**Waltz-teaching robot: a free-standing partner that drives itself across the floor and leads a student**

**Who needs it and why**
- Dance schools and movement labs that want every student to practise with the same patient, repeatable lead.
- Built singly to order: one a year, with changes likely between customers.
- A premium product. Function and safety come before cost, but cost still counts.

**What it must do**
- Partner students 1.5 to 1.9 m tall; stand 1.8 m tall in its normal stance.
- Travel in any direction and turn on the spot, at 1.3 m/s or more.
- Rise and fall by at least 200 mm, at 250 mm/s.
- Turn the body ±40°, sway it ±15°, and turn the shoulders ±15° against it.
- Lead with up to 60 N at the hip or at either hand. The hold is set for each student beforehand and stays as set during the dance.
- Sense the student's push and leg positions, with nothing worn.
- Show a face and count the rhythm aloud.

**Limits**
- Base within 1.7 m wide and 1.5 m deep; mass under 100 kg.
- Free space for the student's feet below the body: 250 mm deep from the hip contact, 300 mm wide and 300 mm high.
- Indoor use on a flat, hard floor.

**Power**
- No cable while dancing; half an hour per charge at an average of 500 W.
- Must fit the customer's charger: 58.4 V, 2 A, four-pole GX16 plug.

**Safety**
- The body must not drop when power or a drive element fails.
- One stop control on the robot, and one for whoever watches.
- No finger access to running drive parts, and no finger trap between body covers (openings to ISO 13857).
- It must not tip under the leading force or in a stop.

The designer's answer:

**What leading a student loads**

The leading force is small, but it acts high up. In the normal hold the left palm is 1.53 m above the floor, or 1.73 m with the body raised. There 60 N gives 60 × 1.73 = 104 N m toward the student. I budget 80 kg for the robot, of which the lifted part weighs about 283 N (estimate). Stopping comes on top.

**Room for the student's feet**

A round base with the body in its middle would put the base where the student steps. I set three wheels on a triangle with 1,344 mm sides and leave the front open. Two outriggers run back from the front wheels to a deck, and the body stands 108 mm ahead of the triangle's centre. From the hip pad to the deck's edge nearly 300 mm stays free. The lowest lift part above it is 351 mm off the floor.

The wide base also resists tipping. With all the weight taken on the body's axis, 280 mm behind the front wheels' line, 785 N × 0.28 m = 220 N m. After the hand's 104 N m, 116 N m remains. With the centre of mass about 0.6 m up, that allows 116 / (80 × 0.6) = 2.4 m/s². The wheels' spring brakes alone can reach 2.6 m/s², so a 5 kg steel weight hangs on the rear beams, 0.88 m behind the front wheels' line. It adds 5 × 9.81 × 0.88 = 43 N m, and 116 + 43 = 159 N m outweighs the brakes' 80 × 0.6 × 2.6 = 125 N m. Batteries and most electronics lie behind the axis and help, but this needs a tilt test.

**Moving sideways without steering**

Steered wheels must swivel before a side step. Four omnidirectional wheels would need suspension to keep them all on the floor. Three always stand. Their axles point to one centre, 120° apart.

Each 200 mm wheel has six large rollers, with six small ones nested in their cupped ends, so the rim has no wide gaps. The treads are TPU on aluminium cores.

A 200 W, 3,000 rpm motor drives each wheel through a 10:1 gearhead and a 2:1 belt. It gives 0.64 × 20 = 12.8 N m before losses, for the 10 N m rated. Its 150 rpm is 1.57 m/s at the rim; I rate it at 1.5 m/s. The motor lies above its wheel, which keeps the outriggers short. A 20 mm steel axle runs in two 6004 bearings in a turned housing.

**Rising and falling without dropping**

A belt hoist would let the body fall if the belt parted. I use a 16 mm ball screw with 10 mm lead, and two size 20 rails with four blocks on an aluminium channel. A 5 mm lead would need 3,000 rpm at the screw for 250 mm/s, the motor's full speed even without reduction. With 10 mm lead and a 1.5:1 belt, 300 mm/s takes 2,700 rpm.

The motor gives 2π × 0.64 × 1.5 / 0.010 = 603 N before losses, against 283 N of weight. A 2 N m spring brake sits on the screw itself, so it holds 2π × 2 / 0.010 = 1,257 N with or without the belt. Left open, it would let a finger touch the screw's turning end from below and the disc through a slot in its side, so a turned aluminium cap, held by the brake's own screws, closes both.

Two pedestals carry the column, and three struts brace it. The rear strut, the longest, is 25 × 2 mm tube, 750 mm between pivots. It buckles at π² × 69,000 × 9,630 / 750² = 11.7 kN, 13 times the robot's whole weight.

**Turning the body and feeling the student**

Waist, sway and shoulder turn share one joint module: a frameless 0.75 N m motor, a 100:1 hollow strain-wave reducer, a brake and two encoder discs. The motor offers 75 N m before losses; the reducer's 40 N m sets the rating. Cables pass through the middle.

In the normal hold the left palm is 0.57 m to the side of the waist axis, so 60 N asks for 34 N m. With the arm set as wide as its stops allow, the lever is 0.88 m and the torque 53 N m. That exceeds the rating but stays within the 80 N m peak, so such a setting suits short pushes only.

The six-axis force sensor lies directly below the waist joint. Pushes on the hip pad and the hands all pass through it, and no cover bridges it. A sensor in each hand would miss the hip. A pull in the normal hold gives 60 × 0.55 = 33 N m, of 120. Two laser scanners on the front struts see the legs just under 300 mm above the floor.

**Arms that are set, not driven**

The hold stays as set, so the arms need no motors. Driving five joints in each would take ten more drives; at 1 kg each, that is 10 kg high up.

Four joints of each arm are friction hinges in 7075 links, and the twist is a clamp. A shoulder screw drawn to 25 N m gives about 12.5 kN, so two faces hold 2 × 0.2 × 12,500 × 0.012 = 60 N m. The load is 60 × 0.64 = 38 N m. The elbow holds 36 N m against 60 × 0.386 = 23 N m. The wrist holds 12 N m against 5 N m at the palm, but a full 60 N at the fingertips asks for 60 × 0.204 = 12.2 N m, so its screw must be drawn tighter than the present 5 N m. These holds assume a friction coefficient of 0.2; at 0.12 shoulder and elbow would slip, so each hinge needs a slip test under its load.

**Making one robot a year**

No mould or die pays for itself, so each family gets a process without hard tools:
- Frame, column and slide are sawn from aluminium profile and channel; seats are milled where rails and spacers bear. The rear weight is sawn from steel bar and drilled.
- Plates are laser-cut, then bored and drilled. Dowels and pilots place those that must line up.
- Hubs, housings and shafts are turned, with their chief diameters cut round one axis.
- Trays, drive boxes and the stop button's stand are bent from sheet, with an inside radius equal to the thickness.
- Covers, hands and belt guards are printed in PA12 powder. Body covers have 2.5 mm walls, and 5.3 mm seam holes for M4 screws absorb the prints' variation.

Motors, reducers, bearings, rails, screw, brakes, sensors and most electronics are bought; the power board and the joints' encoder boards are made for this robot.

**Energy, stops and cables**

The 58.4 V charger suits sixteen lithium iron phosphate cells. Two 24 V, 10 Ah packs in series hold 480 Wh, or 0.96 h at 500 W. One hangs on each outrigger.

A mushroom button on the shoulder and a radio stop feed a safety controller. Set straight on the shoulder beam, the button would lie below the hood's top, where fingers can press it but a palm cannot strike it. A stand astride the beam lifts its whole head above the hood, with 3 mm to spare. The controller opens two contactors, the drives' torque-off lines and the brake supplies, so the brakes close without the drives' software. The main trunk cables climb the column, hang in a loop for the lift's travel and continue through the hollow joints.

**Assembly and service**

The base frame comes first, then the power box, the wheel units and the rear weight. The lift is built on the bench, set between the pedestals and braced. Waist and sway are also joined on the bench, where a straight driver reaches their screws. Chest, covers, head and arms follow.

A key reaches the wheel-belt tensioners with the guards on. Replacing the rear belt means taking that wheel unit off, which I accept for a compact rear end.

**Verdict on the brief**

- **Student height:** missed for the shortest students, to be tested for the others. The hip pad's middle runs from 940 to 1,190 mm. A 1.5 m student's hip joint is only about 0.53 × 1.5 = 0.80 m up, below the pad's lowest edge at 885 mm, so the pad must reach lower.
- **Standing height:** met, 1,800 mm; 2,000 mm fully raised.
- **Travel:** met by calculation, 1.5 m/s in any direction. It turns on the spot at 1.5 / 0.776 = 1.9 rad/s.
- **Rise and fall:** met, 250 mm at 300 mm/s.
- **Body motions:** met, ±45°, ±20° and ±20°.
- **60 N lead:** met at the hip, where the pad's edge gives the waist 60 × 0.075 = 4.5 N m, and in the normal hold with the body upright, at most 60 × 0.644 = 39 N m of 40 in any direction. Missed as a continuous load at the widest arm settings, and just missed at full sway with the shoulders turned, where the lever grows to 0.71 m and the waist sees 43 N m. Waist and shoulder joints need a larger reducer, rated for the widest arm at full sway; their motor must be checked for it.
- **Sensing:** fitted, to be tested. Each front belt guard may hide part of its scanner's view, on the side away from the student.
- **Face and rhythm:** met, with a display and a speaker.
- **Base:** met, about 1.52 × 1.34 m. It will not pass a single door.
- **Foot space:** met, nearly 300 mm deep, over 300 mm wide and 351 mm high.
- **Mass:** the parts add up to about 91 kg, 5 kg of it the rear weight, over my budget but under 100 kg; to be weighed with the catch, the larger reducers and the wheels' skirts, which will add to it.
- **Running time and charger:** met by calculation; the socket fits.
- **No drop:** met by calculation for a loss of power, motor or belt, 1,257 N against 283 N. Missed for the ball screw and its nut: if either breaks, nothing holds the body above the lower buffers. The slide needs a catch that holds it to the column by itself when the body falls; its force has to be worked out and drop-tested. The model that follows has neither this catch, nor the larger reducers, nor the wheels' skirts, nor the lower hip pad; all four hold up its release.
- **Stops:** met. The shoulder button is fitted, with its whole head above the hood, and so is the radio receiver; the watcher's transmitter is ordered with it.
- **Fingers:** met for belts, covers and the lift's brake. The guards leave a 2.5 mm slit, and the chest runs in the hip cover at a nominal 3 mm gap. The brake's cap has a 4.5 mm slot for the lead, 12 mm outside the disc, where ISO 13857 asks for 10 mm. Missed at the wheels, which stay bare, a remaining risk to feet. Each wheel needs a skirt that keeps toes out, within the base's limits; its gap over the floor, its hold on the wheel unit and the wheel's way out past it have to be worked out.
- **Tipping:** met by calculation with the rear weight, 159 N m against the brakes' 125 N m; to be tested. Missed if the drives brake at their peak of 25 N m a wheel, 2 × 250 × 0.866 × 0.6 = 260 N m. They must be limited to less than 15 N m a wheel.
- **Cost:** not costed.

design.py (build123d, millimetres) builds the pieces and their assembly, and ends with product, the parts list, where each made piece names the folder of its shop programs. Its other words: bodies: what moves as one, the first standing still; joins: how the copies of a body hold; joints: a tree, each at 0 in the pose drawn; stops: copies that meet at the end of a range; couples: gears, screws, belts and cables; followers: pushed along until they touch; rolls: how it runs on the floor; cables: drawn only; order: each copy with the way it comes from, and how far; show: about six seconds of the product at work; along: threaded on before the wire is fixed; carries: the load of its use; yearly: how many are made in a year; spec: the ratings, loads, sizes and flows of such a product; drives: what moves each axis; tools: tool points with their payload; tolerances: datums, sizes and fits that matter, by piece. Part 1 of 6:

FILE: design.py
"""Waltz-teaching robot: three omni wheels, a lift, three torso joints and two hand-set arms. The student stands at -y; the robot's left is +x."""
import math
from bisect import bisect
from contextlib import contextmanager
from functools import cache
from itertools import accumulate

from build123d import *


# ---------------------------------------------------------------- Standard sizes
PITCH = {3: 0.5, 4: 0.7, 5: 0.8, 6: 1, 8: 1.25, 10: 1.5}  # ISO metric coarse
CORE = {3: 2.5, 4: 3.3, 5: 4.2, 6: 5, 8: 6.8, 10: 8.5}  # tapping drills
CLEAR = {3: 3.4, 4: 4.5, 5: 5.5, 6: 6.6, 8: 8.4, 10: 10.5}  # ISO 273
CAP_HEAD = {3: (5.5, 2.5), 4: (7, 3), 5: (8.5, 4), 6: (10, 5), 8: (13, 6), 10: (16, 8)}  # ISO 4762: head, key
BUTTON_HEAD = {4: (7.6, 2.2, 2.5), 5: (9.5, 2.75, 3), 6: (10.5, 3.3, 4)}  # ISO 7380: head, height, key
KEYS = {10: (3, 1.8, 1.4), 12: (4, 2.5, 1.8), 14: (5, 3, 2.3), 15: (5, 3, 2.3), 20: (6, 3.5, 2.8)}  # DIN 6885 by shaft: width, depth in shaft, depth in hub
KEY_L = 18
PRESS, LEAD_IN = 0.02, 0.5  # the seat of a dowel or an outer ring is so much under size, and a dowel's slip hole so much over; chamfer at a seat's mouth
RELIEF = 0.3  # a seat is so much deeper than what must not touch its floor
DOWEL = 4  # the dowels that locate one piece on another
DIAMOND_PIN = (10, 3.95, 6, 1)  # shank length, head diameter and length, width of its two lands: in a slip hole it gives 0.12 each way along x
INSERT_D, INSERT_L = 5, 6  # heat-set insert M4; its knurl is left off
WASHER = (21, 4)  # DIN 7349 M8: outside, thickness
DISC_SPRING = (23, 2.5, 2.9)  # DIN 6796 M10: outside, thickness, fitted height; free, it is 3.2 high
PANEL_FLAT = 1  # depth of the flat that keeps a button, lamp or socket from turning
BELT_PITCH, BELT_W, BELT_BACK, BELT_LAND = 5, 15, 1.168, 0.572  # HTD 5M
BELT_TOOTH = [(0.58, 1.942), (1.069, 1.608), (1.436, 0.969), (1.8, 0)]
PULLEY_HUB_L, PULLEY_FLANGE, PULLEY_FACE = 8, 1.5, 17
PULLEYS = {20: (14, 26, 36), 24: (12, 27, 42), 30: (10, 33, 51), 48: (15, 38, 82)}  # by teeth: bore, hub, flange

# ---------------------------------------------------------------- Omni wheels (z runs inward along the axle from the wheel's middle)
WHEEL_R, ROLLERS = 100, 6
FRONT_WHEEL, FRONT_ANGLE = (672, -280), 30
REAR_WHEEL_Y = 884
LARGE = dict(axis=77, length=52, core=34, bore=19, hub=27, pin=36, turn=0, bearing=(8, 22, 7), land=9, spacer=11)  # bearings 608; its ends are cups, in which the small rollers nest
SMALL = dict(axis=87, length=42, core=17, bore=10, hub=42, pin=50, turn=30, bearing=(4, 13, 5), land=5, spacer=6.5)  # bearings 624
ROLLER_PIN, ROLLER_CUP, ROLLER_PLAY, CORE_PROUD, TREAD_GLUE = 4, 31, 0.1, 0.5, 0.05
SLIP = 0.01  # g6: the rollers' inner rings slide on by hand, and a spacer between them backs each up, so that no press force crosses the balls
SPACER_NOSE, SPACER_LOOSE = 2, (0.2, 0.5)  # a roller spacer's ends, which meet only the inner rings; its play on the pin and in the core
FORK_LAND = (0.8, 0.4)  # flank and height of the land on a fork that meets only a bearing's inner ring
FORK_T, FORK_SCREWS, FORK_STEM, FORK_SADDLE = 8, (44, 5.5), [(28, 11), (55, 11, 3), (61.5, 5.4, 2), (64.5, 5.4, 2)], [(75.2, 1), (73.2, 8, 20)]  # one half, from the wheel's axis
FORK_HORN, FORK_TIP = [(63.5, 27.2, 2), (63.5, 22, 3), (70, 2), (83.5, 1)], (83.5, 26)  # the horn in a large roller's cup, along that roller's radius and axis; its tip round the small roller's pin
STAR_FLATS, STAR_T, HUB_SCREW_R, HUB_PILOT, HUB_FLANGE = 106, 6, 25, 32, 64
AXLE_D, AXLE_BEARING, AXLE_BEARINGS_AT = 20, (20, 42, 12), (41, 68)  # bearing 6004
HUB_END, HUB_FACE, HUB_KEY_AT, PULLEY_AT, AXLE_CAP_T = -12, 38, 24, 94.5, 5
# Turned pieces are lists of (diameter, z) or (diameter, z, chamfer), outside first and back along the bore.
HUB = [(HUB_PILOT, HUB_END, 0.5), (HUB_PILOT, -FORK_T / 2), (HUB_FLANGE, -FORK_T / 2, 0.5), (HUB_FLANGE, FORK_T / 2, 0.5), (HUB_PILOT, FORK_T / 2), (HUB_PILOT, HUB_FACE, 0.5), (20.03, HUB_FACE, 0.5), (20.03, HUB_END, 0.5)]
AXLE_SPACER = [(26, HUB_FACE, 0.3), (26, AXLE_BEARINGS_AT[0], 0.3), (20.1, AXLE_BEARINGS_AT[0], 0.3), (20.1, HUB_FACE, 0.3)]
AXLE_CAP = [(30, 0, 0.3), (30, AXLE_CAP_T, 1), (CLEAR[8], AXLE_CAP_T), (CLEAR[8], 0)]
AXLE = [(0, HUB_END + 1), (20.01, HUB_END + 1, 0.8), (20.01, 53), (26, 53, 0.3), (26, 68, 0.3), (20.01, 68), (20.01, PULLEY_AT, 0.8), (14.98, PULLEY_AT), (14.98, 122, 0.8), (0, 122)]
AXLE_PILOT, AXLE_LIP, AXLE_SCREW_R, AXLE_FLANGE_AT, AXLE_HOUSING_D, AXLE_HOUSING_END = 48, 37, 30, 50, 50, 84
AXLE_PILOT_DEEP = 3 + RELIEF  # the housing bears on its flange alone
AXLE_HOUSING = [(47.97, 41, 0.5), (47.97, 44), (70, 44, 0.5), (70, AXLE_FLANGE_AT, 0.5), (AXLE_HOUSING_D, AXLE_FLANGE_AT), (AXLE_HOUSING_D, AXLE_HOUSING_END, 1), (AXLE_LIP, AXLE_HOUSING_END, 0.5),
                (AXLE_LIP, 80), (42 - PRESS, 80), (42 - PRESS, 41, 0.5)]
WHEEL_PLATE_AT, WHEEL_PLATE_T, WHEEL_PLATE_V, WHEEL_PLATE_Y = 34, 10, (-38, 72), (-50, 73)
POST_V, POST_AT, POST_SIZE, POST_PITCH, POST_SCREW_Y = 57, 64, (30, 40), 20, (-10, 43)
BRIDGE_T, BRIDGE_SCREW_V = 12, (-25, 20)
MOTOR_AT, MOTOR_PLATE_T, MOTOR_PLATE_W, MOTOR_PLATE_SCREW = 84, 8, 64, 12
BELT_SLACK, BELT_FITTING = 3, 9  # a wheel's motor slides so far out to tighten its belt, and so far in to pass it over the pulley's flange
GEARMOTOR_D, GEARMOTOR_PILOT, GEARMOTOR_SCREW_R, GEARMOTOR_RING, GEARMOTOR_L = 56, 32, 22.5, (-135, -129), 172
GEARHEAD_L, GEARMOTOR_SOCKETS = 34, (-46, -145)  # the sockets of its power cable, and of its encoder and brake cable
GEARMOTOR_CAP, GEARMOTOR_CAP_SCREW_R = (52, 6), 22.5  # the end cap over its encoder
WHEEL_BELT = (98, 48, 24)  # teeth of belt, wheel pulley and motor pulley
BELT_GAP, BELT_END_GAP, BELT_GUARD_EDGE = 3, 2, 4  # a slim black guard shuts in belt and pulleys: its room round the flanges and at their ends, and its edge radius
BELT_WINDOW, BELT_WINDOW_FLOOR = [(23.5, 56, 5), (14.5, 127, 5)], 96  # one half of its opening between the belt's runs, where a key reaches the tensioning screws; it has a floor from this height up
BELT_GUARD_SCREW, BELT_GUARD_PEG, BELT_GUARD_PEG_L = (7, 106), (22, 106), 6  # in the motor plate, from the axle: the guard slides with the motor
BELT_GUARD_LIP, BELT_GUARD_PLAY = 2, 0.5  # width of the lip on the guard's back; play of lip and pegs
BELT_COLLAR_LAP, BELT_COLLAR_PLAY = 5, 0.8  # the back's collar reaches over the axle housing, which takes a kick

# ---------------------------------------------------------------- Base frame of 30 x 30 slotted profile, slot 6
BEAM, SLOT, SLOT_LIP, SLOT_DEEP, SLOT_WIDE = 30, 6.2, 3, 9.2, 14
LEVELS = (75, 170)  # centre lines of the lower and upper beams
OUTRIGGER_TIP, OUTRIGGER_ANGLE, OUTRIGGER_L = (554, -69), 40, 520
REAR_BEAM_END, REAR_BEAM_L = 700, 380
CROSS_BEAM_Y, CROSS_BEAM_L = 170, 250
DECK_SCREWS = {"outrigger": (390, 435, 480), "rear": (270, 315, 360), "cross": (25, 225)}  # along each beam
TIP_SCREWS, TIP_T = (15, 60), 8
REAR_TIP_EDGE = 130  # from the wheel's middle: the rear tip plates reach round the belt's guard
TIP_KEYS, TIP_KEY_D = (4, 72), 6  # two dowels in a lower tip plate stand in its beam's slot
LOWER_DECK_T, UPPER_DECK_T = 4, 8
DECK = [(262, 155, 6), (281, 184, 6), (190, 372, 30), (45, 450, 20)]  # one half
DECK_POSTS = [(122, 232), (60, 380)]
DECK_WINDOW, DECK_PORTS, DECK_PORT_D = (100, 64), [(112, 382), (222, 254)], 30
FRAME_LOW, FRAME_TOP = LEVELS[0] - BEAM // 2, LEVELS[1] + BEAM // 2
DECK_Z = FRAME_TOP + UPPER_DECK_T
BOX_S, BOX_SIZE, BOX_Z, BOX_BACK, BOX_T, BOX_PITCH = 79, (116, 76, 78), 84, 98, 1.5, 70
TRAY_S, TRAY_SIZE, TRAY_Z, TRAY_BACK, TRAY_LIP, TRAY_T, TRAY_PITCH = 300, (280, 80, 72), 60, 122, 9, 2, 200
PACK, PACK_PITCH, PACK_Y, PACK_HANDLE = (270, 70, 100), 140, -1, (-82, 76)
PACK_LID, PACK_PANEL = 18, (220, 48)  # the seam of its lid below its top, and the sunk panel in each side
BOX_SLOT = (78, 15)
WEIGHT, WEIGHT_SINK, WEIGHT_STATIONS = (180, 120, 30), 8, (40, 160)  # steel on the rear beams, against tipping in a stop; how deep its screws' heads lie, and where along the beams
DRIVE, DRIVE_PITCH = (100, 58, 50), 70
CONVERTER, CONVERTER_AT, CONVERTER_PITCH = (72, 110, 90), (38, 243), 80
COMPUTER, COMPUTER_Y, COMPUTER_SOCKET = (150, 130, 51), 255, (46, 22)
SHELF_Z, SHELF_T, SHELF_L, SHELF_H, SHELF_PITCH, SHELF_SCREW_Z = 248, 4, 126, 32, 90, 270
INTERFACE, INTERFACE_Y = (94, 66, 34), 228
RADIO, RADIO_Y = (70, 40, 26), 292
SAFETY, SAFETY_AT = (90, 46, 70), (135, 322)
RESISTOR, RESISTOR_AT = (50, 26, 24), (150, 198)
LIFT_DRIVE_AT = (129, 305)
SMALL_DRIVE = (50, 40, 18)
EAR, EAR_T = 12, 3  # mounting ears of the bought cases
POWER_AT, POWER_COVER, POWER_WALL, LID_BOSS = (-145, 270), (102, 170, 118), 2.5, 10
POWER_BOARD, POWER_BOARD_PITCH, POWER_STANDOFF = (90, 146), (80, 136), 60
CONTACTOR, CONTACTOR_PITCH, CONTACTOR_POLES, CONTACTORS_AT = (36, 40), 48, 18, [(16, 30), (16, -10)]  # under the power board
LAMP_AT = (26, 80)
PANEL_Z, SOCKET_X, INLET_X, INLET_D, ISOLATOR_Y, RELEASE_Y = 28, 22, -33, 11, 45, 8  # in the power cover's walls, below the board
GX16 = (16, 2, 8)  # the charging socket's thread, and how far its flange and its nose stand out of the wall
PLUGS = {"pack": (-29, 63), "plus": (-14, 63), "fused": (23, 63), "charge": (33, 52), "left": (-34, 31), "trunk": (-6, 38), "safety": (20, 29), "lift": (-19, 14), "control": (6, 13), "computer": (34, 9), "rear": (8, -12),
         "12 V": (-18, -22), "24 V": (-19, -34), "right": (8, -44), "release": (-30, -51), "contactors": (8, 37), "lamp": (39, -56), "minus": (-17, -64), "between": (-3, -64), "drive": (11, -64)}  # on the power board
FUSE_AT = (4.5, 63)
OUTER_PORTS = {"minus": 5, "right": 9, "24 V": 6, "12 V": 6, "rear": 9}  # by plug: the cable that lies in a notch in the cover's rim, in line with it
REAR_PORTS = {"left": 9, "lift": 9, "trunk": 6.5, "control": 7, "safety": 9, "computer": 5}
BEAM_CABLES, SADDLE_S, SADDLE_W, SADDLE_T = [(6, 5, 9), (-7, 3, 4)], 275, 14, 4  # the cables on an outrigger: toward its boxes, above it, diameter
BOARD_T = 1.6

# ---------------------------------------------------------------- Struts and scanners
STRUT_D, STRUT_WALL, STRUT_RISE = 25, 2, 480
FRONT_FOOT, FRONT_STRUT_ANGLE, FRONT_STRUT_L = (556, -140), 30, 710
REAR_FOOT_Y, REAR_STRUT_L = 730, 750
LUG_H, LUG_W, LUG_T, LUG_R, LUG_PITCH = 30, 44, 12, 12, 24
TONGUE_T, TONGUE_TO, STRUT_SHOULDER, STRUT_PIN_AT = 10, 20, 32, 47
STRUT_END = [(0, -13), (STRUT_D, -13, 3), (STRUT_D, STRUT_SHOULDER), (20.9, STRUT_SHOULDER), (20.9, 62, 1), (0, 62)]
COLLAR_Z, COLLAR_T, COLLAR_SCREW_Y = DECK_Z + STRUT_RISE + 2 * LUG_H, 12, (68, 88)
SCANNER_AT, SCANNER_W, SCANNER_H, SCANNER_PITCH = (7, 40, 117), 58, 80, 40  # its top, from the strut's foot: along, forward, up
SCANNER_SEAM, SCANNER_PANEL = 8, (26, 16, 22)  # below its top; width, height and middle of the sunk indicator panel
STRAP_AT, STRAP_W, STRAP_T, SCANNER_CABLE = 208, 25, 2, 4  # the strap that holds the spare cable on the left strut
CLAMP_AT, CLAMP_D, CLAMP_L, BRACKET_T = 100, 37, 30, 9

# ---------------------------------------------------------------- Lift
LIFT_RANGE = (-50, 200)
COLUMN_W, COLUMN_Y, COLUMN_Z, CHANNEL_T = 160, (49, 99), (447, 879), 10
COLUMN_SCREWS, COLUMN_DOWEL, END_PLATE_T = [(75, 56), (75, 90)], (75, 73), 10
RAIL_X, RAIL_Y, RAIL_Z, RAIL_L, RAIL_HOLES, RAIL_PITCH = 47.5, 50, 665, 420, 7, 60  # profile rail 20
RAIL_W, RAIL_H, RAIL_WAIST, RAIL_SINK = 20, 17.5, 14.6, 8.5
CARRIAGE, CARRIAGE_H, CARRIAGE_PITCH, CARRIAGES_Z = (77.5, 44), 30, (36, 32), (550, 630)
SPACER_T, SPACER_L, SLIDE_SEAT = 21, 152, 1  # the spacers and the nut's bracket lie on a seat that is milled into the slide
SLIDE_W, SLIDE_DEEP, SLIDE_Z, SLIDE_SCREWS, SLIDE_NOTCH = 156, 40, (512, 950), [(73, -6), (73, -32)], (24, 36)
SCREW_Y, SCREW_Z, SCREW_D, SCREW_LEAD = 25, 473, 16, 10  # ball screw 16 x 10
NUT_Z, NUT_D, NUT_SCREW_R = 555, 28, 19
NUT_BRACKET, NUT_BRACKET_SCREWS = (50, 46, 40), [(18, 20), (18, 33)]
THRUST_BEARING, TOP_BEARING, THRUST_PILOT, THRUST_SCREW_R = (12, 28, 8), (10, 26, 8), 29, 18.5  # bearings 7001 and 6000
THRUST_HOUSING = [(28.97, -28, 0.5), (28.97, -26), (46, -26, 0.5), (46, 0, 0.5), (28 - PRESS, 0, 0.5), (28 - PRESS, -16), (23, -16), (23, -28, 0.5)]
THRUST_CAP_T = 4
THRUST_SLEEVE = [(17, -29, 0.3), (17, -16, 0.3), (12.1, -16, 0.3), (12.1, -29, 0.3)]
LIFT_BELT, LIFT_PULLEY_Z = (52, 30, 20), 436
SERVO_W, SERVO_L, SERVO_PILOT, SERVO_SCREW_R = 60, 130, 50, 35  # 200 W servo flange
BUFFER, BUFFER_Y = 15, 10  # the switches trip 5 before the buffers, which have 7 to give
SWITCH_X, SWITCHES_Z, SWITCH_Y = 64, (480, 850), 46.4
PEDESTAL_T, PEDESTAL_FEET, PEDESTAL_SCREWS = 8, (210, 310), [(80, 480), (80, 580)]
PEDESTAL = [(195, DECK_Z), (325, DECK_Z), (325, 290, 40), (110, 600, 12), (62, 600, 6), (62, 458, 12), (195, 300, 40)]
PEDESTAL_WINDOW = [(222, 312, 10), (280, 312, 10), (128, 528, 10), (104, 452, 10)]
GUARD_T, GUARD_Y, GUARD_Z, GUARD_SCREWS_Z = 1.5, (-48, 61), (COLUMN_Z[0] - END_PLATE_T, COLUMN_Z[1] + END_PLATE_T), (510, 720)
BELT_CASE, BELT_CASE_Y, BELT_POCKET, BELT_POCKET_Y, BELT_CASE_BORE = (80, 140, 40), 57, (62, 127, 32), 60.5, 18  # it guards the belt and carries the screw's brake
BELT_CASE_Z, BELT_CASE_SCREWS_Y = COLUMN_Z[0] - END_PLATE_T - BELT_CASE[2], (-4, 105)
INNER_SLEEVE_Z, OUTER_SLEEVE_Z, SLEEVE_SCREWS_Y = (823, 975), (COLLAR_Z + COLLAR_T, 915), (15, 75)  # two sleeves close the column's head over the whole stroke; the inner stops 28 above the collar
SLEEVE_GAP, SLEEVE_PLAY, SLEEVE_LIP, SLEEVE_BAND = 1.5, 0.75, 3, 6
SCREW_BRAKE, SCREW_BRAKE_R, SCREW_BRAKE_LEAD = (76, 37), 33, 30  # keyed on the ball screw itself, it holds 1,250 N with or without the belt; radius of its screws, heading of its lead
SCREW_END_D, SCREW_END_Z, SCREW_BRAKE_KEY_Z = 10, 374, 385
SCREW_BRAKE_CAP_T, SCREW_BRAKE_CAP_SLOT = 5, (4.5, 28.3)  # floor of the cap that shuts in the brake and the screw's end; width and depth of its slot for the brake's lead
SCREW_BRAKE_CAP = [(81, 1, 0.3), (81, SCREW_BRAKE[1] + SCREW_BRAKE_CAP_T, 1), (0, SCREW_BRAKE[1] + SCREW_BRAKE_CAP_T), (0, SCREW_BRAKE[1]), (77, SCREW_BRAKE[1]), (77, 1, 0.3)]
COLLAR_PORT, COLLAR_PORT_D = (43, 79), 21
SENSOR_PLATE_T, SENSOR_H, SENSOR_D, SENSOR_FLANGE_T, SENSOR_SCREW_R = 10, 40, 90, 8, 35
LOOP_X, LOOP_FALL_X, LOOP_TOP, LOOP_CABLES = 56, -12, 790, [(-22, 7), (-31, 6.5), (-39, 4)]  # the three cables that climb the lift: their y and diameter
CLIP_W, CLIP_T, CLIP_FOOT, CLIP_SCREW_X = 12, 12, 5, 42
GUARD_CLIP_Z, SLIDE_CLIP_Z = OUTER_SLEEVE_Z[0] - BUFFER / 2, 760
SENSOR_PORT, SENSOR_PORT_D = (52, -30), 12

# ---------------------------------------------------------------- Joint module of q2, q3 and q4 (z = 0 at the reducer's seat, output toward +z)
RATIO, REDUCER_SCREW_R, REDUCER_TURN, OUTPUT_SCREW_R, INPUT_SCREW_R = 100, 42, 15, 23, 13.75  # strain wave unit 20
JOINT_D, JOINT_FLANGE_D, JOINT_FLANGE_T, JOINT_L, JOINT_SCREW_R = 88, 124, 12, 100, 52
STATOR_AT, ROTOR_BEARING, ROTOR_BEARING_AT, BRAKE_AT, BRAKE_L, BRAKE_SCREW_R = -34, (40, 52, 7), -63, -66, 16, 31
JOINT_HOUSING = [(JOINT_D, -JOINT_L, 1), (JOINT_D, -JOINT_FLANGE_T), (JOINT_FLANGE_D, -JOINT_FLANGE_T, 0.5), (JOINT_FLANGE_D, 0, 0.5), (74.02, 0, 0.5), (74.02, -27), (70.05, -27, 0.5), (70.05, -44), (67, -44),
                 (67, -56), (52 - PRESS, -56, 0.5), (52 - PRESS, ROTOR_BEARING_AT), (48, ROTOR_BEARING_AT), (48, BRAKE_AT), (72, BRAKE_AT), (72, -JOINT_L, 0.5)]
LEAD_ANGLE, LEAD_HOLE_AT, LEAD_HOLE_D, BRAKE_LEAD_R = 150, -51, 8, 32
NOTCH_W, NOTCH_DEEP = 20, 18  # open to the housing's rim: the board's socket and the brake's lead lie in it, and a key reaches the encoder rings
ENCODER_AT, ENCODER_HUB_L, ENCODER_T, ENCODER_TURN = -83, 6, 1, 10  # each ring's hub stops on a shoulder; their set screws point so many degrees to either side of the notch's middle
MOTOR_RING, OUTPUT_RING, READ_R = (38, 50, 56), (18, 28, 34.5), (24.3, 13.5)  # bore, hub and disc; where their chips lie, 0.5 below the discs
ROTOR_SHAFT = [(37.97, -88, 0.5), (37.97, ENCODER_AT), (39.97, ENCODER_AT, 0.3), (39.97, -32), (44, -32), (44, -29, 0.3), (34.02, -29, 0.3), (34.02, -31.5), (21, -31.5), (21, -35.5), (34, -35.5), (34, -88, 0.3)]
ROTOR_FLATS, ROTOR_FLATS_TO, ROTOR_SLOT = 38, -65, (3, 4)
JOINT_BOARD, JOINT_BOARD_TAB, JOINT_BOARD_AT, JOINT_BOARD_SCREW_R, JOINT_BOARD_TURN, JOINT_STANDOFF = (19, 71), (42.5, 16), -93, 31.5, 90, 5
COVER_AT, COVER_END, COVER_BOSS, COVER_PILOT, COVER_SCREW_R, COVER_DOWEL_TURN = -106, -116, 25, 28, 40, 30
JOINT_COVER = [(COVER_BOSS + 0.01, COVER_END, 0.5), (COVER_BOSS + 0.01, -109), (COVER_PILOT - 0.03, -109, 0.3), (COVER_PILOT - 0.03, COVER_AT), (JOINT_D, COVER_AT, 0.5), (JOINT_D, -JOINT_L), (71.97, -JOINT_L),
               (71.97, -98, 0.5), (20, -98, 0.5), (20, COVER_END, 0.5)]
OUTPUT_D, OUTPUT_AT, OUTPUT_PILOT, OUTPUT_PLATE_SCREW_R, OUTPUT_SINK = 124, (19, 29), 22, 55, 4.5
TUBE_D, TUBE_END_D, TUBE_AT, TUBE_SHOULDER, TUBE_PLAY = 20, 18, 31, 21, 0.04  # both ends of a tube are turned down
OUTPUT_PLATE = [(30.97, 18.2), (30.97, 19), (OUTPUT_D, 19, 0.5), (OUTPUT_D, 29, 0.5), (21.97, 29), (21.97, TUBE_AT, 0.5), (TUBE_END_D, TUBE_AT), (TUBE_END_D, TUBE_SHOULDER, 0.3), (28, TUBE_SHOULDER), (28, 18.2)]
CABLE_TUBE, NECK_TUBE = (15, -117), (12, -199)  # bore and rear end
STOP_R, STOP_PIN, STOP_ANGLES = 54, 8, {45: 56, 20: 31}  # by the joint's range: where the output's stop pins stand; they meet the housing's 2.5 degrees beyond it

# ---------------------------------------------------------------- Torso frame and covers
WAIST_RANGE, SWAY_RANGE, FRAME_RANGE = 45, 20, 20
WAIST_Z = SLIDE_Z[1] + SENSOR_PLATE_T + SENSOR_H + OUTPUT_AT[1]
SWAY_Y, SWAY_Z, FRAME_Z = -48, 1220, 1366
TORSO_T, WAIST_PLATE, WAIST_DRIVE_X, UPRIGHT_T, UPRIGHT_SCREW_X, UPRIGHT_DOWEL_X = 10, (236, 124), 94, 12, 64, 50
WAIST_PLATE_Z, CHEST_PLATE_Z = WAIST_Z - COVER_AT, FRAME_Z - OUTPUT_AT[1] - TORSO_T
CHEEK_Y, CHEEK_W, CHEEK_SCREW_X, CHEEK_BEARING = (SWAY_Y - OUTPUT_AT[1], SWAY_Y + 109), 120, 48, (25, 37, 7)  # bearing 6805
CHEEK_R, CHEEK_WINDOW, CHEST_WING, CHEST_DRIVE_X, CHEST_PORT = 30, (44, 30), (110, 44), -86, (-48, 86, 24)
SHELL = 2.5
BALL_R, BALL_Y, BALL_GAP, BALL_LAP = 165, (-122, 118), 3, 8  # the chest's lower part is round about the sway's axis and runs inside the hip's rim, at a gap that admits no finger at any sway
RIM = BALL_GAP + SHELL
# Rows of lofted bodies: place along it, from and to across, from and to in depth, fullness, widest line.
HIP = [(856, -168, 168, -130, 165, 2.6, 0), (950, -172, 172, -131, 162, 2.6, 0), (1060, -173, 173, -130, 144, 2.7, 0), (1150, -173, 173, -128, 127, 2.8, 0),
       (SWAY_Z, -BALL_R - RIM, BALL_R + RIM, BALL_Y[0] - RIM, BALL_Y[1] + RIM, 2.8, 0)]  # at any turn its hem stays 25 clear of the sleeves
BALL = [(SWAY_Z + up, -(half := math.sqrt(BALL_R ** 2 - up ** 2)), half, *BALL_Y, 2.8 - abs(up) / 350, 0) for up in range(-80, 61, 20)]
CHEST = BALL + [(1305, -146, 146, -122, 116, 2.7, 0), (1352, -142, 142, -118, 112, 2.8, 0)]
CHEST_EDGE, NECK_OPENING, NECK_GAP = 28, 119, 3  # a collar round the opening shuts in the arm frame's stop pins, all but this gap
HIP_BOSSES, HIP_SEAM = (62, WAIST_PLATE_Z + TORSO_T // 2), [(161, 885), (165, 1010), (165, 1135)]
CHEST_BOSSES, CHEST_SEAM = (38, 1296), [(138, 1305)]
BOSS_D, BOSS_BORE, BOSS_FLOOR = 14, 9, 3
SEAM_HOLE, SEAM_MOUTH = 5.3, 33  # the seams' holes take up the shrinkage of two prints; from so far behind the seam their wells are open to the side, so that the skin ends 1.5 thick or more
PAD, PAD_Y, PAD_Z = (150, 110, 15), -133, 990
SPEAKER_W, SPEAKER_PITCH, SPEAKER_Y, SPEAKER_Z = 40, 32, -110, 1296

# ---------------------------------------------------------------- Shoulder beam and head
BEAM_Z, BEAM_T = FRAME_Z - COVER_AT, 12
SHOULDER_X, HOOD_SCREWS_X, HOOD_PROP_X = 245, (184, 208), 276
BUTTON_AT, BUTTON_PANEL, BUTTON_POCKET = (143, -24), 3, 30  # the pocket takes the socket that tightens a button's nut
STOP_AT, STOP_STAND_W, STOP_STAND_T, STOP_STAND_PITCH, STOP_LEAD_D = (-140, -20, 1545), 30, 4, 12, 14  # a stand lifts the stop's whole head above the hood, where a palm can strike it; its leads pass down through the beam
SHOULDER_BEAM = [(34, 52, 40), (66, 30, 30), (108, 30, 20), (122, 40, 20), (158, 40, 15), (176, 21, 20), (HOOD_PROP_X + 11, 21, 20)]  # one quarter
STAY_D, STAY_FLAT, STAY_EDGE, STAY_X, EYE_REACH, EYE_T = 6, 16, 6, 137, 13, 6
HOOD = [(160, -54, 54, 1430, 1536, 3.2, 1430), (210, -63, 63, 1430, 1549, 3.2, 1430), (257, -67, 67, 1430, 1555, 3.2, 1430), (310, -64, 64, 1430, 1555, 3.2, 1430), (368, -52, 52, 1430, 1549, 3.2, 1430)]
HOOD_EDGE = [(150, 1464), (200, 1441, 60), (292, 1448, 70), (340, 1502, 90), (372, 1566)]
HEAD_Z, HEAD, HEAD_FRONT, HEAD_CORNER, HEAD_NUB = 1565, (138, 70, 228), -34, 9, (14, 12, 7)
DISPLAY, DISPLAY_PITCH, HEAD_FLOOR, HEAD_WALL = (122, 206, 14), 75, 9, 3  # VESA 75
NECK_SCREW_R, NECK_SET_SCREWS, NECK_FLAT, NECK_FLAT_L = 22, (-62, -32), 8.5, 8  # the set screws bear on flats
NECK = [(30, -76, 1), (30, -6), (56, -6, 1), (56, 0), (TUBE_END_D, 0, 0.5), (TUBE_END_D, -76, 0.5)]

# ---------------------------------------------------------------- Arms (x runs along each link)
LINK_T, LINK_W, LINK_R = 12, 32, 19
HINGE_SCREW, FRICTION_D, FRICTION_T, PRESSURE_T = 10, 36, 1, 6  # friction hinge between two brass washers
ARC_R, ARC_PIN, ARC_PIN_L, ARC_PIN_IN, ARC_W = 12, 8, 30, 12, 8.4  # its two stop pins face each other, run in arc slots, and keep both washers from turning
PIN_TURN = {"swing": 30, "raise": 45, "wrist": 90}  # of the line through a hinge's pins, from the x of the link that carries them
RAISE_AT, BLOCK_W, BLOCK_LAP = (32, -27), 36, -2
KNUCKLE_X, KNUCKLE_Z, KNUCKLE_W, KNUCKLE_SLIT, KNUCKLE_SCREW = (22, 52), (-18, 13), 30, 1.5, (37, -10.6)
TWIST_D, TWIST_PIN, TWIST_PIN_IN, TWIST_PIN_R, TWIST_FLANGE_TO = 18, 6, 8, 18, 64
CLEVIS_D, CLEVIS_TO, CLEVIS_FLATS, CLEVIS_SLOT, CLEVIS_ROOT = 36, 104, 30, LINK_T + 0.1, 1.5  # the twist stub's fork, which holds the upper arm's bar from both sides
CLEVIS_SCREW, CLEVIS_DOWELS, CLEVIS_DOWEL = 85, (74, 96), 6  # the dowels carry the arm's moment in double shear
TWIST_STUB = [(0, 23), (17.97, 23, 0.5), (17.97, 33.5), (14.6, 33.5), (14.6, 40.5), (17.97, 40.5), (17.97, 52), (48, 52, 0.5), (48, TWIST_FLANGE_TO, 0.5), (CLEVIS_D, TWIST_FLANGE_TO),
              (CLEVIS_D, CLEVIS_TO, 1), (0, CLEVIS_TO)]
UPPER_ARM_L, FOREARM_L, ELBOW_SPUR, BAR_FROM, TANG = 345, 308, 42, 66, (62, 20)
UPPER_WINDOWS, UPPER_SHELL_SCREWS = [(110, 126), (296, 318)], (155, 272)
FOREARM_WINDOWS, FOREARM_SHELL_SCREWS = [(-32, -20), (88, 150), (160, 215), (250, 282)], (70, 232)
WINDOW_W = 16
UPPER_SHELL = [(130, -27, 27, -26, 26, 2.2), (180, -34, 34, -33, 33, 2.2), (230, -36, 36, -35, 35, 2.2), (295, -28, 28, -27, 27, 2.2)]
FOREARM_SHELL = [(30, -26, 21, -22, 22, 2.4), (70, -36, 29, -29, 29, 2.4), (120, -44, 32, -33, 33, 2.4), (190, -34, 27, -31, 31, 2.4), (262, -23, 23, -25, 25, 2.6)]
PALM = [(25, -17, 17, -15, 15, 2.4), (48, -27, 25, -17, 17, 2.4), (78, -41, 36, -17, 16, 2.6), (106, -44, 39, -14, 14, 2.8), (134, -39, 37, -10, 10, 3)]
# Fingers: root, spread, length, root radius, lean at the root, curl over the length.
OPEN_FINGERS = [((116, 27, 0), 1, 76, 9, 0, 8), ((118, 9, 0), 0, 86, 9.2, 0, 8), ((117, -10, 0), -1, 80, 9, 0, 8), ((112, -29, 0), -2, 76, 8, 0, 8), ((62, 22, -2), 22, 68, 12, 0, 10)]
CURLED_FINGERS = [((116, 27, 0), 5, 70, 9, 4, 50), ((118, 9, 0), 2, 72, 9.2, 4, 60), ((117, -10, 0), -1, 68, 9, 4, 70), ((112, -29, 0), -4, 58, 8, 4, 75), ((62, 22, -2), 50, 78, 12, 4, 15)]
ARM_LIMITS = {"swing": (0, 60), "raise": (26, 56), "elbow": (70, 118), "wrist": (-20, 35)}
ARMS = {"left": dict(side=1, swing=12, lift=38, twist=128, elbow=108, wrist=5, lean=-14, roll=0),
        "right": dict(side=-1, swing=54, lift=30, twist=-15, elbow=82, wrist=19, lean=5, roll=32)}


# ---------------------------------------------------------------- Modelling helpers
UP, DOWN = (Align.CENTER, Align.CENTER, Align.MIN), (Align.CENTER, Align.CENTER, Align.MAX)
X, Y, Z = Vector(1, 0, 0), Vector(0, 1, 0), Vector(0, 0, 1)
FLIP = Rot(180, 0, 0)
SIDES = (1, -1)


def heading(angle):
    return Vector(math.cos(math.radians(angle)), math.sin(math.radians(angle)), 0)


def frame(origin, x=X, z=Z):
    return Location(Plane(Vector(origin), x, z))


def spots(points, out=Z):
    """Places on a face whose normal is out."""
    return [frame(p, Y if abs(out.X) > 0.9 else X, out) for p in points]


def ring(r, count, z, start=0, out=Z):
    return spots([heading(start + k * 360 / count) * r + Z * z for k in range(count)], out)


def grid(dx, dy, z, out=Z, centre=(0, 0)):
    return spots(dict.fromkeys((centre[0] + i * dx / 2, centre[1] + j * dy / 2, z) for i in SIDES for j in SIDES), out)


def pair(points):
    return [(s * p[0], *p[1:]) for s in SIDES for p in points]


def symmetric(half):
    return half + [(-p[0], *p[1:]) for p in half[::-1] if p[0]]


def inside(parent, places):
    return [parent * p for p in places]


def sunk(places, depth):
    return [p * Pos(0, 0, -depth) for p in places]


def way_of(place, local=Z):
    return (place * Pos(local)).position - place.position


def outline(corners):
    """A sketch through corners (x, y) or (x, y, radius)."""
    with BuildSketch() as shape:
        Polygon(*[c[:2] for c in corners], align=None)
        for c in corners:
            if len(c) > 2:
                fillet(shape.vertices().sort_by_distance((*c[:2], 0))[0], c[2])
    return shape.sketch


def wrapped(circles):
    """The sketch that a band makes round circles (x, y, radius), counter-clockwise; a radius of 0 is a corner."""
    runs = []
    for a, b in zip(circles, circles[1:] + circles[:1]):
        step = Vector(b[0] - a[0], b[1] - a[1])
        out = math.degrees(math.atan2(step.Y, step.X) - math.acos((a[2] - b[2]) / step.length))
        runs.append((Vector(a[:2]) + heading(out) * a[2], Vector(b[:2]) + heading(out) * b[2]))
    with BuildSketch() as shape:
        with BuildLine():
            for (start, end), (onward, _) in zip(runs, runs[1:] + runs[:1]):
                Line(start, end)
                if (onward - end).length > 1e-6:
                    TangentArc(end, onward, tangent=end - start)
        make_face()
    return shape.sketch


def chamfered(profile):
    """A turned profile as (radius, z) points, with its chamfers cut."""
    points, out = [Vector(p[0] / 2, p[1]) for p in profile], []
    for k, (p, here) in enumerate(zip(profile, points)):
        out += [here + (points[i % len(points)] - here).normalized() * p[2] for i in (k - 1, k + 1)] if len(p) > 2 else [here]
    return [(v.X, v.Y) for v in out]


def turned(profile):
    with BuildPart() as piece:
        with BuildSketch(Plane.XZ):
            Polygon(*chamfered(profile), align=None)
        revolve(axis=Axis.Z)
    return piece.part


def drill(places, d, depth):
    """Through or flat-bottomed holes; a tapped through hole is drawn at the thread's size."""
    with Locations(*places):
        Cylinder(d / 2, depth, align=DOWN, mode=Mode.SUBTRACT)


def blind(places, d, depth, pilot, beyond):
    """Holes that are tapped or reamed to d, over a pilot hole that runs on and ends in the drill's point."""
    tool = turned([(0, 0), (d, 0), (d, -depth), (pilot, -depth), (pilot, -depth - beyond), (0, -depth - beyond - 0.3 * pilot)])
    with Locations(*places):
        add(tool, mode=Mode.SUBTRACT)


def tap(places, m, depth):
    blind(places, m, depth, CORE[m], 3 * PITCH[m])


def ream(places, d, depth, fit=-PRESS):
    blind(places, d + fit, depth, d - 0.2, 0.5)


def panel_hole(place, d, depth):
    """For a threaded barrel with one flat."""
    with BuildSketch(Plane(place)) as hole:
        Circle(d / 2 + 0.1)
        with Locations((d / 2 - PANEL_FLAT + 0.1, 0)):
            Rectangle(d, d, align=(Align.MIN, Align.CENTER), mode=Mode.SUBTRACT)
    extrude(hole.sketch, amount=-depth, mode=Mode.SUBTRACT)


def seat(places, d, depth):
    """A bored seat with its lead-in."""
    tool = turned([(0, 0), (d + 2 * LEAD_IN, 0), (d, -LEAD_IN), (d, -depth), (0, -depth)])
    with Locations(*places):
        add(tool, mode=Mode.SUBTRACT)


def keyway(d, z):
    width, depth, _ = KEYS[d]
    with BuildSketch(Plane((d / 2 - depth, 0, z), Z, X)) as slot:
        SlotOverall(KEY_L, width)
    extrude(slot.sketch, amount=width, mode=Mode.SUBTRACT)


def arc_slots(face, first, last):
    """The two slots in which a hinge's stop pins run, one of them from one angle to the other."""
    play = math.degrees((ARC_W - ARC_PIN) / 2 / ARC_R)
    with BuildSketch(Plane(face)) as slots:
        for turn in (0, 180):
            SlotArc(Edge.make_circle(ARC_R, start_angle=first + turn + play, end_angle=last + turn - play), ARC_W)
    extrude(slots.sketch, amount=-LINK_T, mode=Mode.SUBTRACT)


def hinge_pins(face, z=0):
    return inside(face, ring(ARC_R, 2, z))


def tray(length, width, t, walls):
    """Sheet of thickness t, bent up at an inside radius of t; walls: the heights at +x, +y, -x, -y."""
    with BuildPart() as sheet:
        flat = [size - 4 * t * bool(h) for size, h in zip((length, width), walls)]
        Box(*flat, t, align=UP)
        for k, height in enumerate(walls):
            if height:
                edge = flat[k % 2] / 2
                with BuildSketch(Plane(Rot(0, 0, 90 * k) * Location(Plane.XZ))):
                    add(outline([(edge - 1, 0), (edge + 2 * t, 0, 2 * t), (edge + 2 * t, height), (edge + t, height), (edge + t, t, t), (edge - 1, t)]))
                extrude(amount=(flat[1 - k % 2] - 2 * t * bool(walls[k - 1])) / 2, both=True)
                if walls[k - 1]:  # above the relief the walls reach the corner
                    with Locations(Rot(0, 0, 90 * k) * Pos(edge + 1.5 * t, 0, 3 * t)):
                        Box(t, length if k % 2 else width - 2 * t - 1, height - 3 * t, align=UP)
    return sheet.part


def section(x, y0, y1, z0, z1, n, mid, side):
    """The outline across X at x: y0 to y1 wide at height mid, z0 to z1 high; n is 2 for an ellipse and more for a fuller shape."""
    y, half, edges = (y0 + y1) / 2, (y1 - y0) / 2, []
    for high in (z1 - mid, z0 - mid):
        if abs(high) < 1e-6:
            edges.append(Edge.make_line((x, y1, mid), (x, y0, mid)))
            continue
        turns = [k * math.pi / 400 for k in range(401)]
        rise = [abs(math.sin(t)) ** (2 / n) if 0 < k < 400 else 0 for k, t in enumerate(turns)]
        fine = [Vector(x, y + half * math.copysign(abs(math.cos(t)) ** (2 / n), math.cos(t)), mid + high * r) for t, r in zip(turns, rise)]
        run = [0, *accumulate((b - a).length for a, b in zip(fine, fine[1:]))]
        stations = [(bisect(run, s := run[-1] * k / 12) - 1, s) for k in range(1, 12)]
        points = [fine[0], *(fine[i] + (fine[i + 1] - fine[i]) * ((s - run[i]) / (run[i + 1] - run[i])) for i, s in stations), fine[-1]]
        edges.append(Edge.make_spline(points, [Z * (way * math.copysign(run[-1] / 12, high)) for way in SIDES], parameters=list(range(13)), scale=False))
    return Wire([edges[side < 0], Edge.make_line((x, y0, mid), (x, y1, mid))] if side else edges)


def edge_rows(row, depth):
    """Rows that close an end flat, with an edge of that radius."""
    x, y0, y1, z0, z1, n, mid = row
    edges = [(f, abs(depth) * (1 - f)) for f in (0.12, 0.2, 0.3, 0.4, 0.5, 0.6, 0.7, 0.8, 0.87, 0.93, 0.97, 0.99, 1)]
    return [(x + depth * (1 - math.sqrt(1 - f * f)), y0 + e, y1 - e, z0 + e, z1 - e, n, mid) for f, e in edges]


def even(rows):
    """Rows at even steps, on curves that pass through the given ones and never overshoot them."""
    steps = [math.hypot(b[0] - a[0], max(abs(v - u) for u, v in zip(a[1:5], b[1:5]))) for a, b in zip(rows, rows[1:])]
    rates = [[(v - u) / h for u, v in zip(a, b)] for a, b, h in zip(rows, rows[1:], steps)]
    slopes = [rates[0], *([2 * p * q / (p + q) if p * q > 0 else 0 for p, q in zip(a, b)] for a, b in zip(rates, rates[1:])), rates[-1]]
    out, count = [], 24
    for i in range(count):
        s, k = i * sum(steps) / (count - 1), 0
        while k < len(steps) - 1 and s > steps[k]:
            s, k = s - steps[k], k + 1
        t, h = s / steps[k], steps[k]
        out.append([(1 + 2 * t) * (1 - t) ** 2 * a + t * (1 - t) ** 2 * h * p + t * t * (3 - 2 * t) * b + t * t * (t - 1) * h * q for a, b, p, q in zip(rows[k], rows[k + 1], slopes[k], slopes[k + 1])])
    return out


def lofted(rows, wall=0.0, start=0, end=0, side=0, at=Plane.XY):
    """A smooth solid along X through rows. start, end: an edge radius that closes that end. wall: the room inside instead. side: only the half above (1) or below (-1) the widest line."""
    rows = [(*r[:6], r[6] if len(r) > 6 else (r[3] + r[4]) / 2) for r in rows]
    if wall:
        near = [(rows[max(k - 1, 0)], rows[min(k + 1, len(rows) - 1)]) for k in range(len(rows))]
        rows = [(r[0], *(r[i] + wall * math.hypot(1, (b[i] - a[i]) / (b[0] - a[0])) * (1 if i % 2 else -1) for i in range(1, 5)), *r[5:]) for r, (a, b) in zip(rows, near)]
    for way, radius in ((1, start), (-1, end)):
        first, *rest = rows[::way]
        first = (first[0] + way * (wall if radius else -bool(wall)), *first[1:])
        rows = ((edge_rows(first, way * max(radius - wall, 1)) if radius else [first]) + rest)[::way]
    return Solid.make_loft([at * section(*r[:6], r[6] - side * bool(wall), side) for r in even(rows)])


def finger(root, spread, length, r, lean, curl, palm):
    """A tapering finger with a round tip, curling toward the palm's side of z."""
    tip, here, last, sections = 0.7 * r, Vector(root[0], root[1], -palm * root[2]), 0, []
    stations = [(k * (length - tip) / 8, r + (tip - r) * k / 8) for k in range(9)] + [(length - tip + tip * math.sin(a), tip * math.cos(a)) for a in (0.45, 0.9, 1.3)]
    along = lambda s: heading(spread) * math.cos(a := math.radians(lean + curl * s / length)) + Z * (palm * math.sin(a))
    for s, radius in stations:
        here, last = here + along((s + last) / 2) * (s - last), s
        sections.append(Wire.make_circle(radius, Plane(here, heading(spread + 90).cross(along(s)) + heading(spread + 90) * 0.4, along(s))))
    return Solid.make_loft(sections)


def belt_centres(teeth, n1, n2):
    r1, r2 = (n * BELT_PITCH / (2 * math.pi) for n in (n1, n2))
    c = teeth * BELT_PITCH / 3
    for _ in range(20):
        a = math.asin((r1 - r2) / c)
        c = (teeth * BELT_PITCH - r1 * (math.pi + 2 * a) - r2 * (math.pi - 2 * a)) / (2 * math.cos(a))
    return c


def on_belt(belt, s, h=0):
    """The point s along a belt's loop, clockwise from the top of its first pulley, and h outside the pitch line."""
    c, (r1, r2) = belt_centres(*belt), (n * BELT_PITCH / (2 * math.pi) for n in belt[1:])
    a = math.asin((r1 - r2) / c)
    run, wrap = c * math.cos(a), r2 * (math.pi - 2 * a)
    if s < run:
        return (r1 + h) * math.sin(a) + s * math.cos(a), (r1 + h) * math.cos(a) - s * math.sin(a)
    if s < run + wrap:
        t = math.pi / 2 - a - (s - run) / r2
        return c + (r2 + h) * math.cos(t), (r2 + h) * math.sin(t)
    s -= run + wrap
    if s < run:
        return c + (r2 + h) * math.sin(a) - s * math.cos(a), -(r2 + h) * math.cos(a) - s * math.sin(a)
    t = a - math.pi / 2 - (s - run) / r1
    return (r1 + h) * math.cos(t), (r1 + h) * math.sin(t)


# ---------------------------------------------------------------- Frames and screw patterns that several pieces share
def wheel_frame(x, y, inward):
    return frame((x, y, WHEEL_R), Z.cross(heading(inward)), heading(inward))


# By wheel: its frame, the side of its post, the beam that carries it, and the side of that beam where the boxes hang.
UNITS = {"left": (wheel_frame(*FRONT_WHEEL, 180 - FRONT_ANGLE), -1, frame(OUTRIGGER_TIP, heading(180 - OUTRIGGER_ANGLE)), 1),
         "right": (wheel_frame(-FRONT_WHEEL[0], FRONT_WHEEL[1], FRONT_ANGLE), 1, frame((-OUTRIGGER_TIP[0], OUTRIGGER_TIP[1]), heading(OUTRIGGER_ANGLE)), -1),
         "rear": (wheel_frame(0, REAR_WHEEL_Y, 270), 1, frame((0, REAR_BEAM_END), -Y), -1)}
CROSS_BEAM = frame((-CROSS_BEAM_L / 2, CROSS_BEAM_Y))
BEAMS = [("outrigger", UNITS["left"][2]), ("outrigger", UNITS["right"][2]), ("rear", UNITS["rear"][2]), ("cross", CROSS_BEAM)]
# By strut: its foot (x toward the column), its length, and the side of it where the lugs stand.
STRUTS = {"left": (frame((*FRONT_FOOT, DECK_Z + LUG_H), heading(180 - FRONT_STRUT_ANGLE)), FRONT_STRUT_L, 1),
          "right": (frame((-FRONT_FOOT[0], FRONT_FOOT[1], DECK_Z + LUG_H), heading(FRONT_STRUT_ANGLE)), FRONT_STRUT_L, -1),
          "rear": (frame((0, REAR_FOOT_Y, DECK_Z + LUG_H), -Y), REAR_STRUT_L, 1)}
WHEEL_CENTRES, LIFT_CENTRES = belt_centres(*WHEEL_BELT), belt_centres(*LIFT_BELT)
BRIDGE_Y = WHEEL_PLATE_Y[1] + BRIDGE_T / 2
BELT_GUARD_AT = MOTOR_AT + MOTOR_PLATE_T + SHELL
POST_H = WHEEL_R + WHEEL_PLATE_Y[1] - FRAME_LOW
POST_HOLES = [(POST_V, POST_AT + s * POST_PITCH / 2) for s in SIDES]
POST_DOWELS = [(POST_V + s * POST_PITCH / 2, POST_AT) for s in SIDES]  # they set the wheel's heading
COLUMN_L, SLIDE_L = COLUMN_Z[1] - COLUMN_Z[0], SLIDE_Z[1] - SLIDE_Z[0]
CARRIAGE_HOLES = [(i * CARRIAGE_PITCH[1] / 2, z + j * CARRIAGE_PITCH[0] / 2) for z in CARRIAGES_Z for i in SIDES for j in SIDES]
RAIL_HOLES_Z = [RAIL_Z + (k - (RAIL_HOLES - 1) / 2) * RAIL_PITCH for k in range(RAIL_HOLES)]
BELT_CASE_WALL = (BELT_CASE[0] + BELT_POCKET[0]) / 4

BELT_CASE_SCREWS, BELT_CASE_DOWELS = pair([(BELT_CASE_WALL, y) for y in BELT_CASE_SCREWS_Y]), pair([(BELT_CASE_WALL, SCREW_Y)])
SCREW_BRAKE_FACE = frame((0, SCREW_Y, 0), heading(SCREW_BRAKE_LEAD), -Z)
STAY_ENDS = (Vector(JOINT_FLANGE_D / 2 + EYE_REACH, 0, FRAME_Z + JOINT_FLANGE_T / 2), Vector(STAY_X, 0, BEAM_Z - EYE_REACH))
STAY_L = (STAY_ENDS[1] - STAY_ENDS[0]).length
TWIST_RANGE = math.degrees(math.acos((KNUCKLE_Z[1] + TWIST_PIN / 2) / TWIST_PIN_R))
UPRIGHT_Y = SWAY_Y + JOINT_FLANGE_T + UPRIGHT_T / 2
STANDING = Plane((0, 0, 0), Z, Y)  # lofts that run upward, parted between front and back


def level_frame(name, z):
    """A level plate at a wheel: x toward its post, y inward along the axle."""
    unit, hand = UNITS[name][:2]
    return unit * frame((0, z - WHEEL_R, 0), X * hand, Y * -hand)


def strut_slope(name):
    return math.degrees(math.asin(STRUT_RISE / STRUTS[name][1]))


def lug_frame(name, top):
    """A strut's lug: the middle of its base, y toward the pivot."""
    foot, length, side = STRUTS[name]
    if top:
        return foot * frame((math.sqrt(length ** 2 - STRUT_RISE ** 2), side * LUG_T / 2, STRUT_RISE + LUG_H), X, Y)
    return foot * frame((0, side * LUG_T / 2, -LUG_H), X, -Y)


def lug_screws(name, top, through):
    return inside(lug_frame(name, top), spots(pair([(LUG_PITCH / 2, -through, 0)]), -Y))


def plan(places, seen_from=Location()):
    return [tuple((seen_from.inverse() * p).position)[:2] for p in places]


def screw_brake_holes(z):
    return ring(SCREW_BRAKE_R, 3, z, 180)


def ears(size, z=EAR_T):
    return grid(size[0] + EAR, 0, z)


# ---------------------------------------------------------------- Standard parts
def hexagon_socket(z, key, depth):
    with BuildSketch(Plane.XY.offset(z)) as socket:
        RegularPolygon(key / 2, 6, major_radius=False)
    extrude(socket.sketch, amount=-depth, mode=Mode.SUBTRACT)


@cache
def make_cap_screw(m, length):
    head, key = CAP_HEAD[m]
    with BuildPart() as screw:
        add(turned([(0, -length), (m, -length, 0.12 * m), (m, 0), (head, 0), (head, m, 0.1 * m), (0, m)]))
        hexagon_socket(m, key, 0.55 * m)
    return screw.part


@cache
def make_button_screw(m, length):
    head, height, key = BUTTON_HEAD[m]
    with BuildPart() as screw:
        with BuildSketch(Plane.XZ):
            with BuildLine():
                Polyline((0.2 * head, height), (0, height), (0, -length), (0.38 * m, -length), (m / 2, 0.12 * m - length), (m / 2, 0), (head / 2, 0), (head / 2, 0.15 * height))
                RadiusArc((head / 2, 0.15 * height), (0.2 * head, height), -0.6 * head)
            make_face()
        revolve(axis=Axis.Z)
        hexagon_socket(height, key, 0.6 * height)
    return screw.part


@cache
def make_set_screw(m, length):
    with BuildPart() as screw:
        add(turned([(0, -length), (m, -length, 0.12 * m), (m, 0), (0, 0)]))
        hexagon_socket(0, m / 2, m / 2)
    return screw.part


@cache
def make_ring(bore, outside, height, z=0):
    with BuildPart() as washer:
        with BuildSketch(Plane.XY.offset(z)):
            Circle(outside / 2)
            Circle(bore / 2, mode=Mode.SUBTRACT)
        extrude(amount=height)
    return washer.part


def make_washer():
    return make_ring(CLEAR[8], *WASHER)


@cache
def make_disc_spring():
    bore, (outside, t, height) = CLEAR[HINGE_SCREW], DISC_SPRING
    return turned([(bore, height - t), (outside - 2, 0), (outside, 0), (outside, t), (bore + 2, height), (bore, height)])


@cache
def make_nut(m, flats, height):
    with BuildPart() as nut:
        with BuildSketch():
            RegularPolygon(flats / 2, 6, major_radius=False)
            Circle(m / 2, mode=Mode.SUBTRACT)
        extrude(amount=height)
    return nut.part


@cache
def make_dowel(d, length):
    return turned([(0, 0), (d, 0, 0.1 * d), (d, length, 0.1 * d), (0, length)])


@cache
def make_diamond_pin():
    shank, d, head, land = DIAMOND_PIN
    with BuildPart() as pin:
        add(turned([(0, 0), (DOWEL, 0, 0.1 * DOWEL), (DOWEL, shank), (d, shank), (d, shank + head, LEAD_IN), (0, shank + head)]))
        with BuildSketch(Plane.XY.offset(shank)):  # four flats, at 30 degrees to y
            Circle(DOWEL)
            tip = math.sqrt(d ** 2 - land ** 2) / 2 + land / 2 / math.tan(math.radians(30))
            add(outline(symmetric([(0, -tip), (tip * math.tan(math.radians(30)), 0), (0, tip)])), mode=Mode.SUBTRACT)
        extrude(amount=head, mode=Mode.SUBTRACT)
    return pin.part


@cache
def make_key(width):
    with BuildPart() as key:
        with BuildSketch(Plane((0, 0, 0), Z, X)):
            SlotOverall(KEY_L, width)
        extrude(amount=width)
    return key.part


@cache
def make_inner_ring(d, outside, width):
    return make_ring(d, d + 0.32 * (outside - d), width)


@cache
def make_outer_ring(d, outside, width):
    bore = d + 0.32 * (outside - d) + 0.5
    return turned([(outside, 0, 0.3), (outside, width, 0.3), (bore, width), (bore, 0)])


@cache
def make_slot_nut():
    with BuildPart() as nut:
        with BuildSketch(Plane.YZ.offset(-6)):
            add(outline(symmetric([(3.5, -5), (5.3, -3.2), (5.3, 0), (2.95, 0), (2.95, 0.9)])))
        extrude(amount=17)
        Hole(3)
    return nut.part


@cache
def make_standoff(height):
    with BuildPart() as standoff:
        with BuildSketch():
            RegularPolygon(2.75, 6, major_radius=False)
        extrude(amount=height)
        Cylinder(1.5, 6, align=DOWN)
        drill([Pos(0, 0, height)], 3, min(6, height - 1))
    return standoff.part


@cache
def make_eye_bolt():  # DIN 444 M5 x 20
    with BuildPart() as bolt:
        Cylinder(2.5, 20, align=DOWN)
        Cylinder(6, EYE_T, rotation=(90, 0, 0))
        Cylinder(2.55, EYE_T, rotation=(90, 0, 0), mode=Mode.SUBTRACT)
    return bolt.part


@cache
def make_circlip():  # DIN 471 10 x 1
    with BuildPart() as clip:
        with BuildSketch():
            Circle(6.4)
            with Locations((6, 0)):
                Rectangle(4, 7)
            Circle(4.8, mode=Mode.SUBTRACT)
            Rectangle(10, 1, align=(Align.MIN, Align.CENTER), mode=Mode.SUBTRACT)
        extrude(amount=1)
    return clip.part


@cache
def make_buffer():
    return turned([(0, -10), (4, -10, 0.5), (4, 0), (BUFFER, 0), (BUFFER, BUFFER, 1), (0, BUFFER)])


@cache
def make_grommet(hole, bore, t):
    rim = hole + 2.6
    return turned([(bore, 1.5), (rim, 1.5, 0.7), (rim, 0), (hole, 0), (hole, -t), (rim, -t), (rim, -t - 1.5, 0.7), (bore, -t - 1.5)])


GROMMETS = {"Grommet": (INLET_D, 8.4, POWER_WALL), "Deck grommet": (DECK_PORT_D, 25, UPPER_DECK_T), "Sensor grommet": (SENSOR_PORT_D, 8, SENSOR_PLATE_T)}


@cache
def make_cable_strap():
    held = [(0, 0, STRUT_D / 2), (0, (STRUT_D + SCANNER_CABLE) / 2, SCANNER_CABLE / 2)]
    with BuildPart() as strap:
        with BuildSketch():
            add(wrapped([(x, y, r + STRAP_T) for x, y, r in held]))
            add(wrapped(held), mode=Mode.SUBTRACT)
        extrude(amount=STRAP_W / 2, both=True)
    return strap.part


@cache
def make_bush():
    return turned([(20, -12, 0.3), (20, -1), (24, -1), (24, 0), (18.04, 0, 0.5), (18.04, -12)])


# ---------------------------------------------------------------- Bought drive parts
@cache
def make_belt(teeth, n1, n2):
    belt = (teeth, n1, n2)
    half = [(u, -BELT_LAND - depth) for u, depth in BELT_TOOTH]
    land = [on_belt(belt, (k + 0.5) * BELT_PITCH + u, h) for k in range(teeth) for u, h in [(-u, h) for u, h in half[::-1]] + half]
    with BuildPart() as loop:
        with BuildSketch():
            add(wrapped([(x, 0, n * BELT_PITCH / (2 * math.pi) + BELT_BACK) for x, n in ((0, n1), (belt_centres(*belt), n2))]))
            Polygon(*land[::-1], align=None, mode=Mode.SUBTRACT)
        extrude(amount=BELT_W / 2, both=True)
    return loop.part
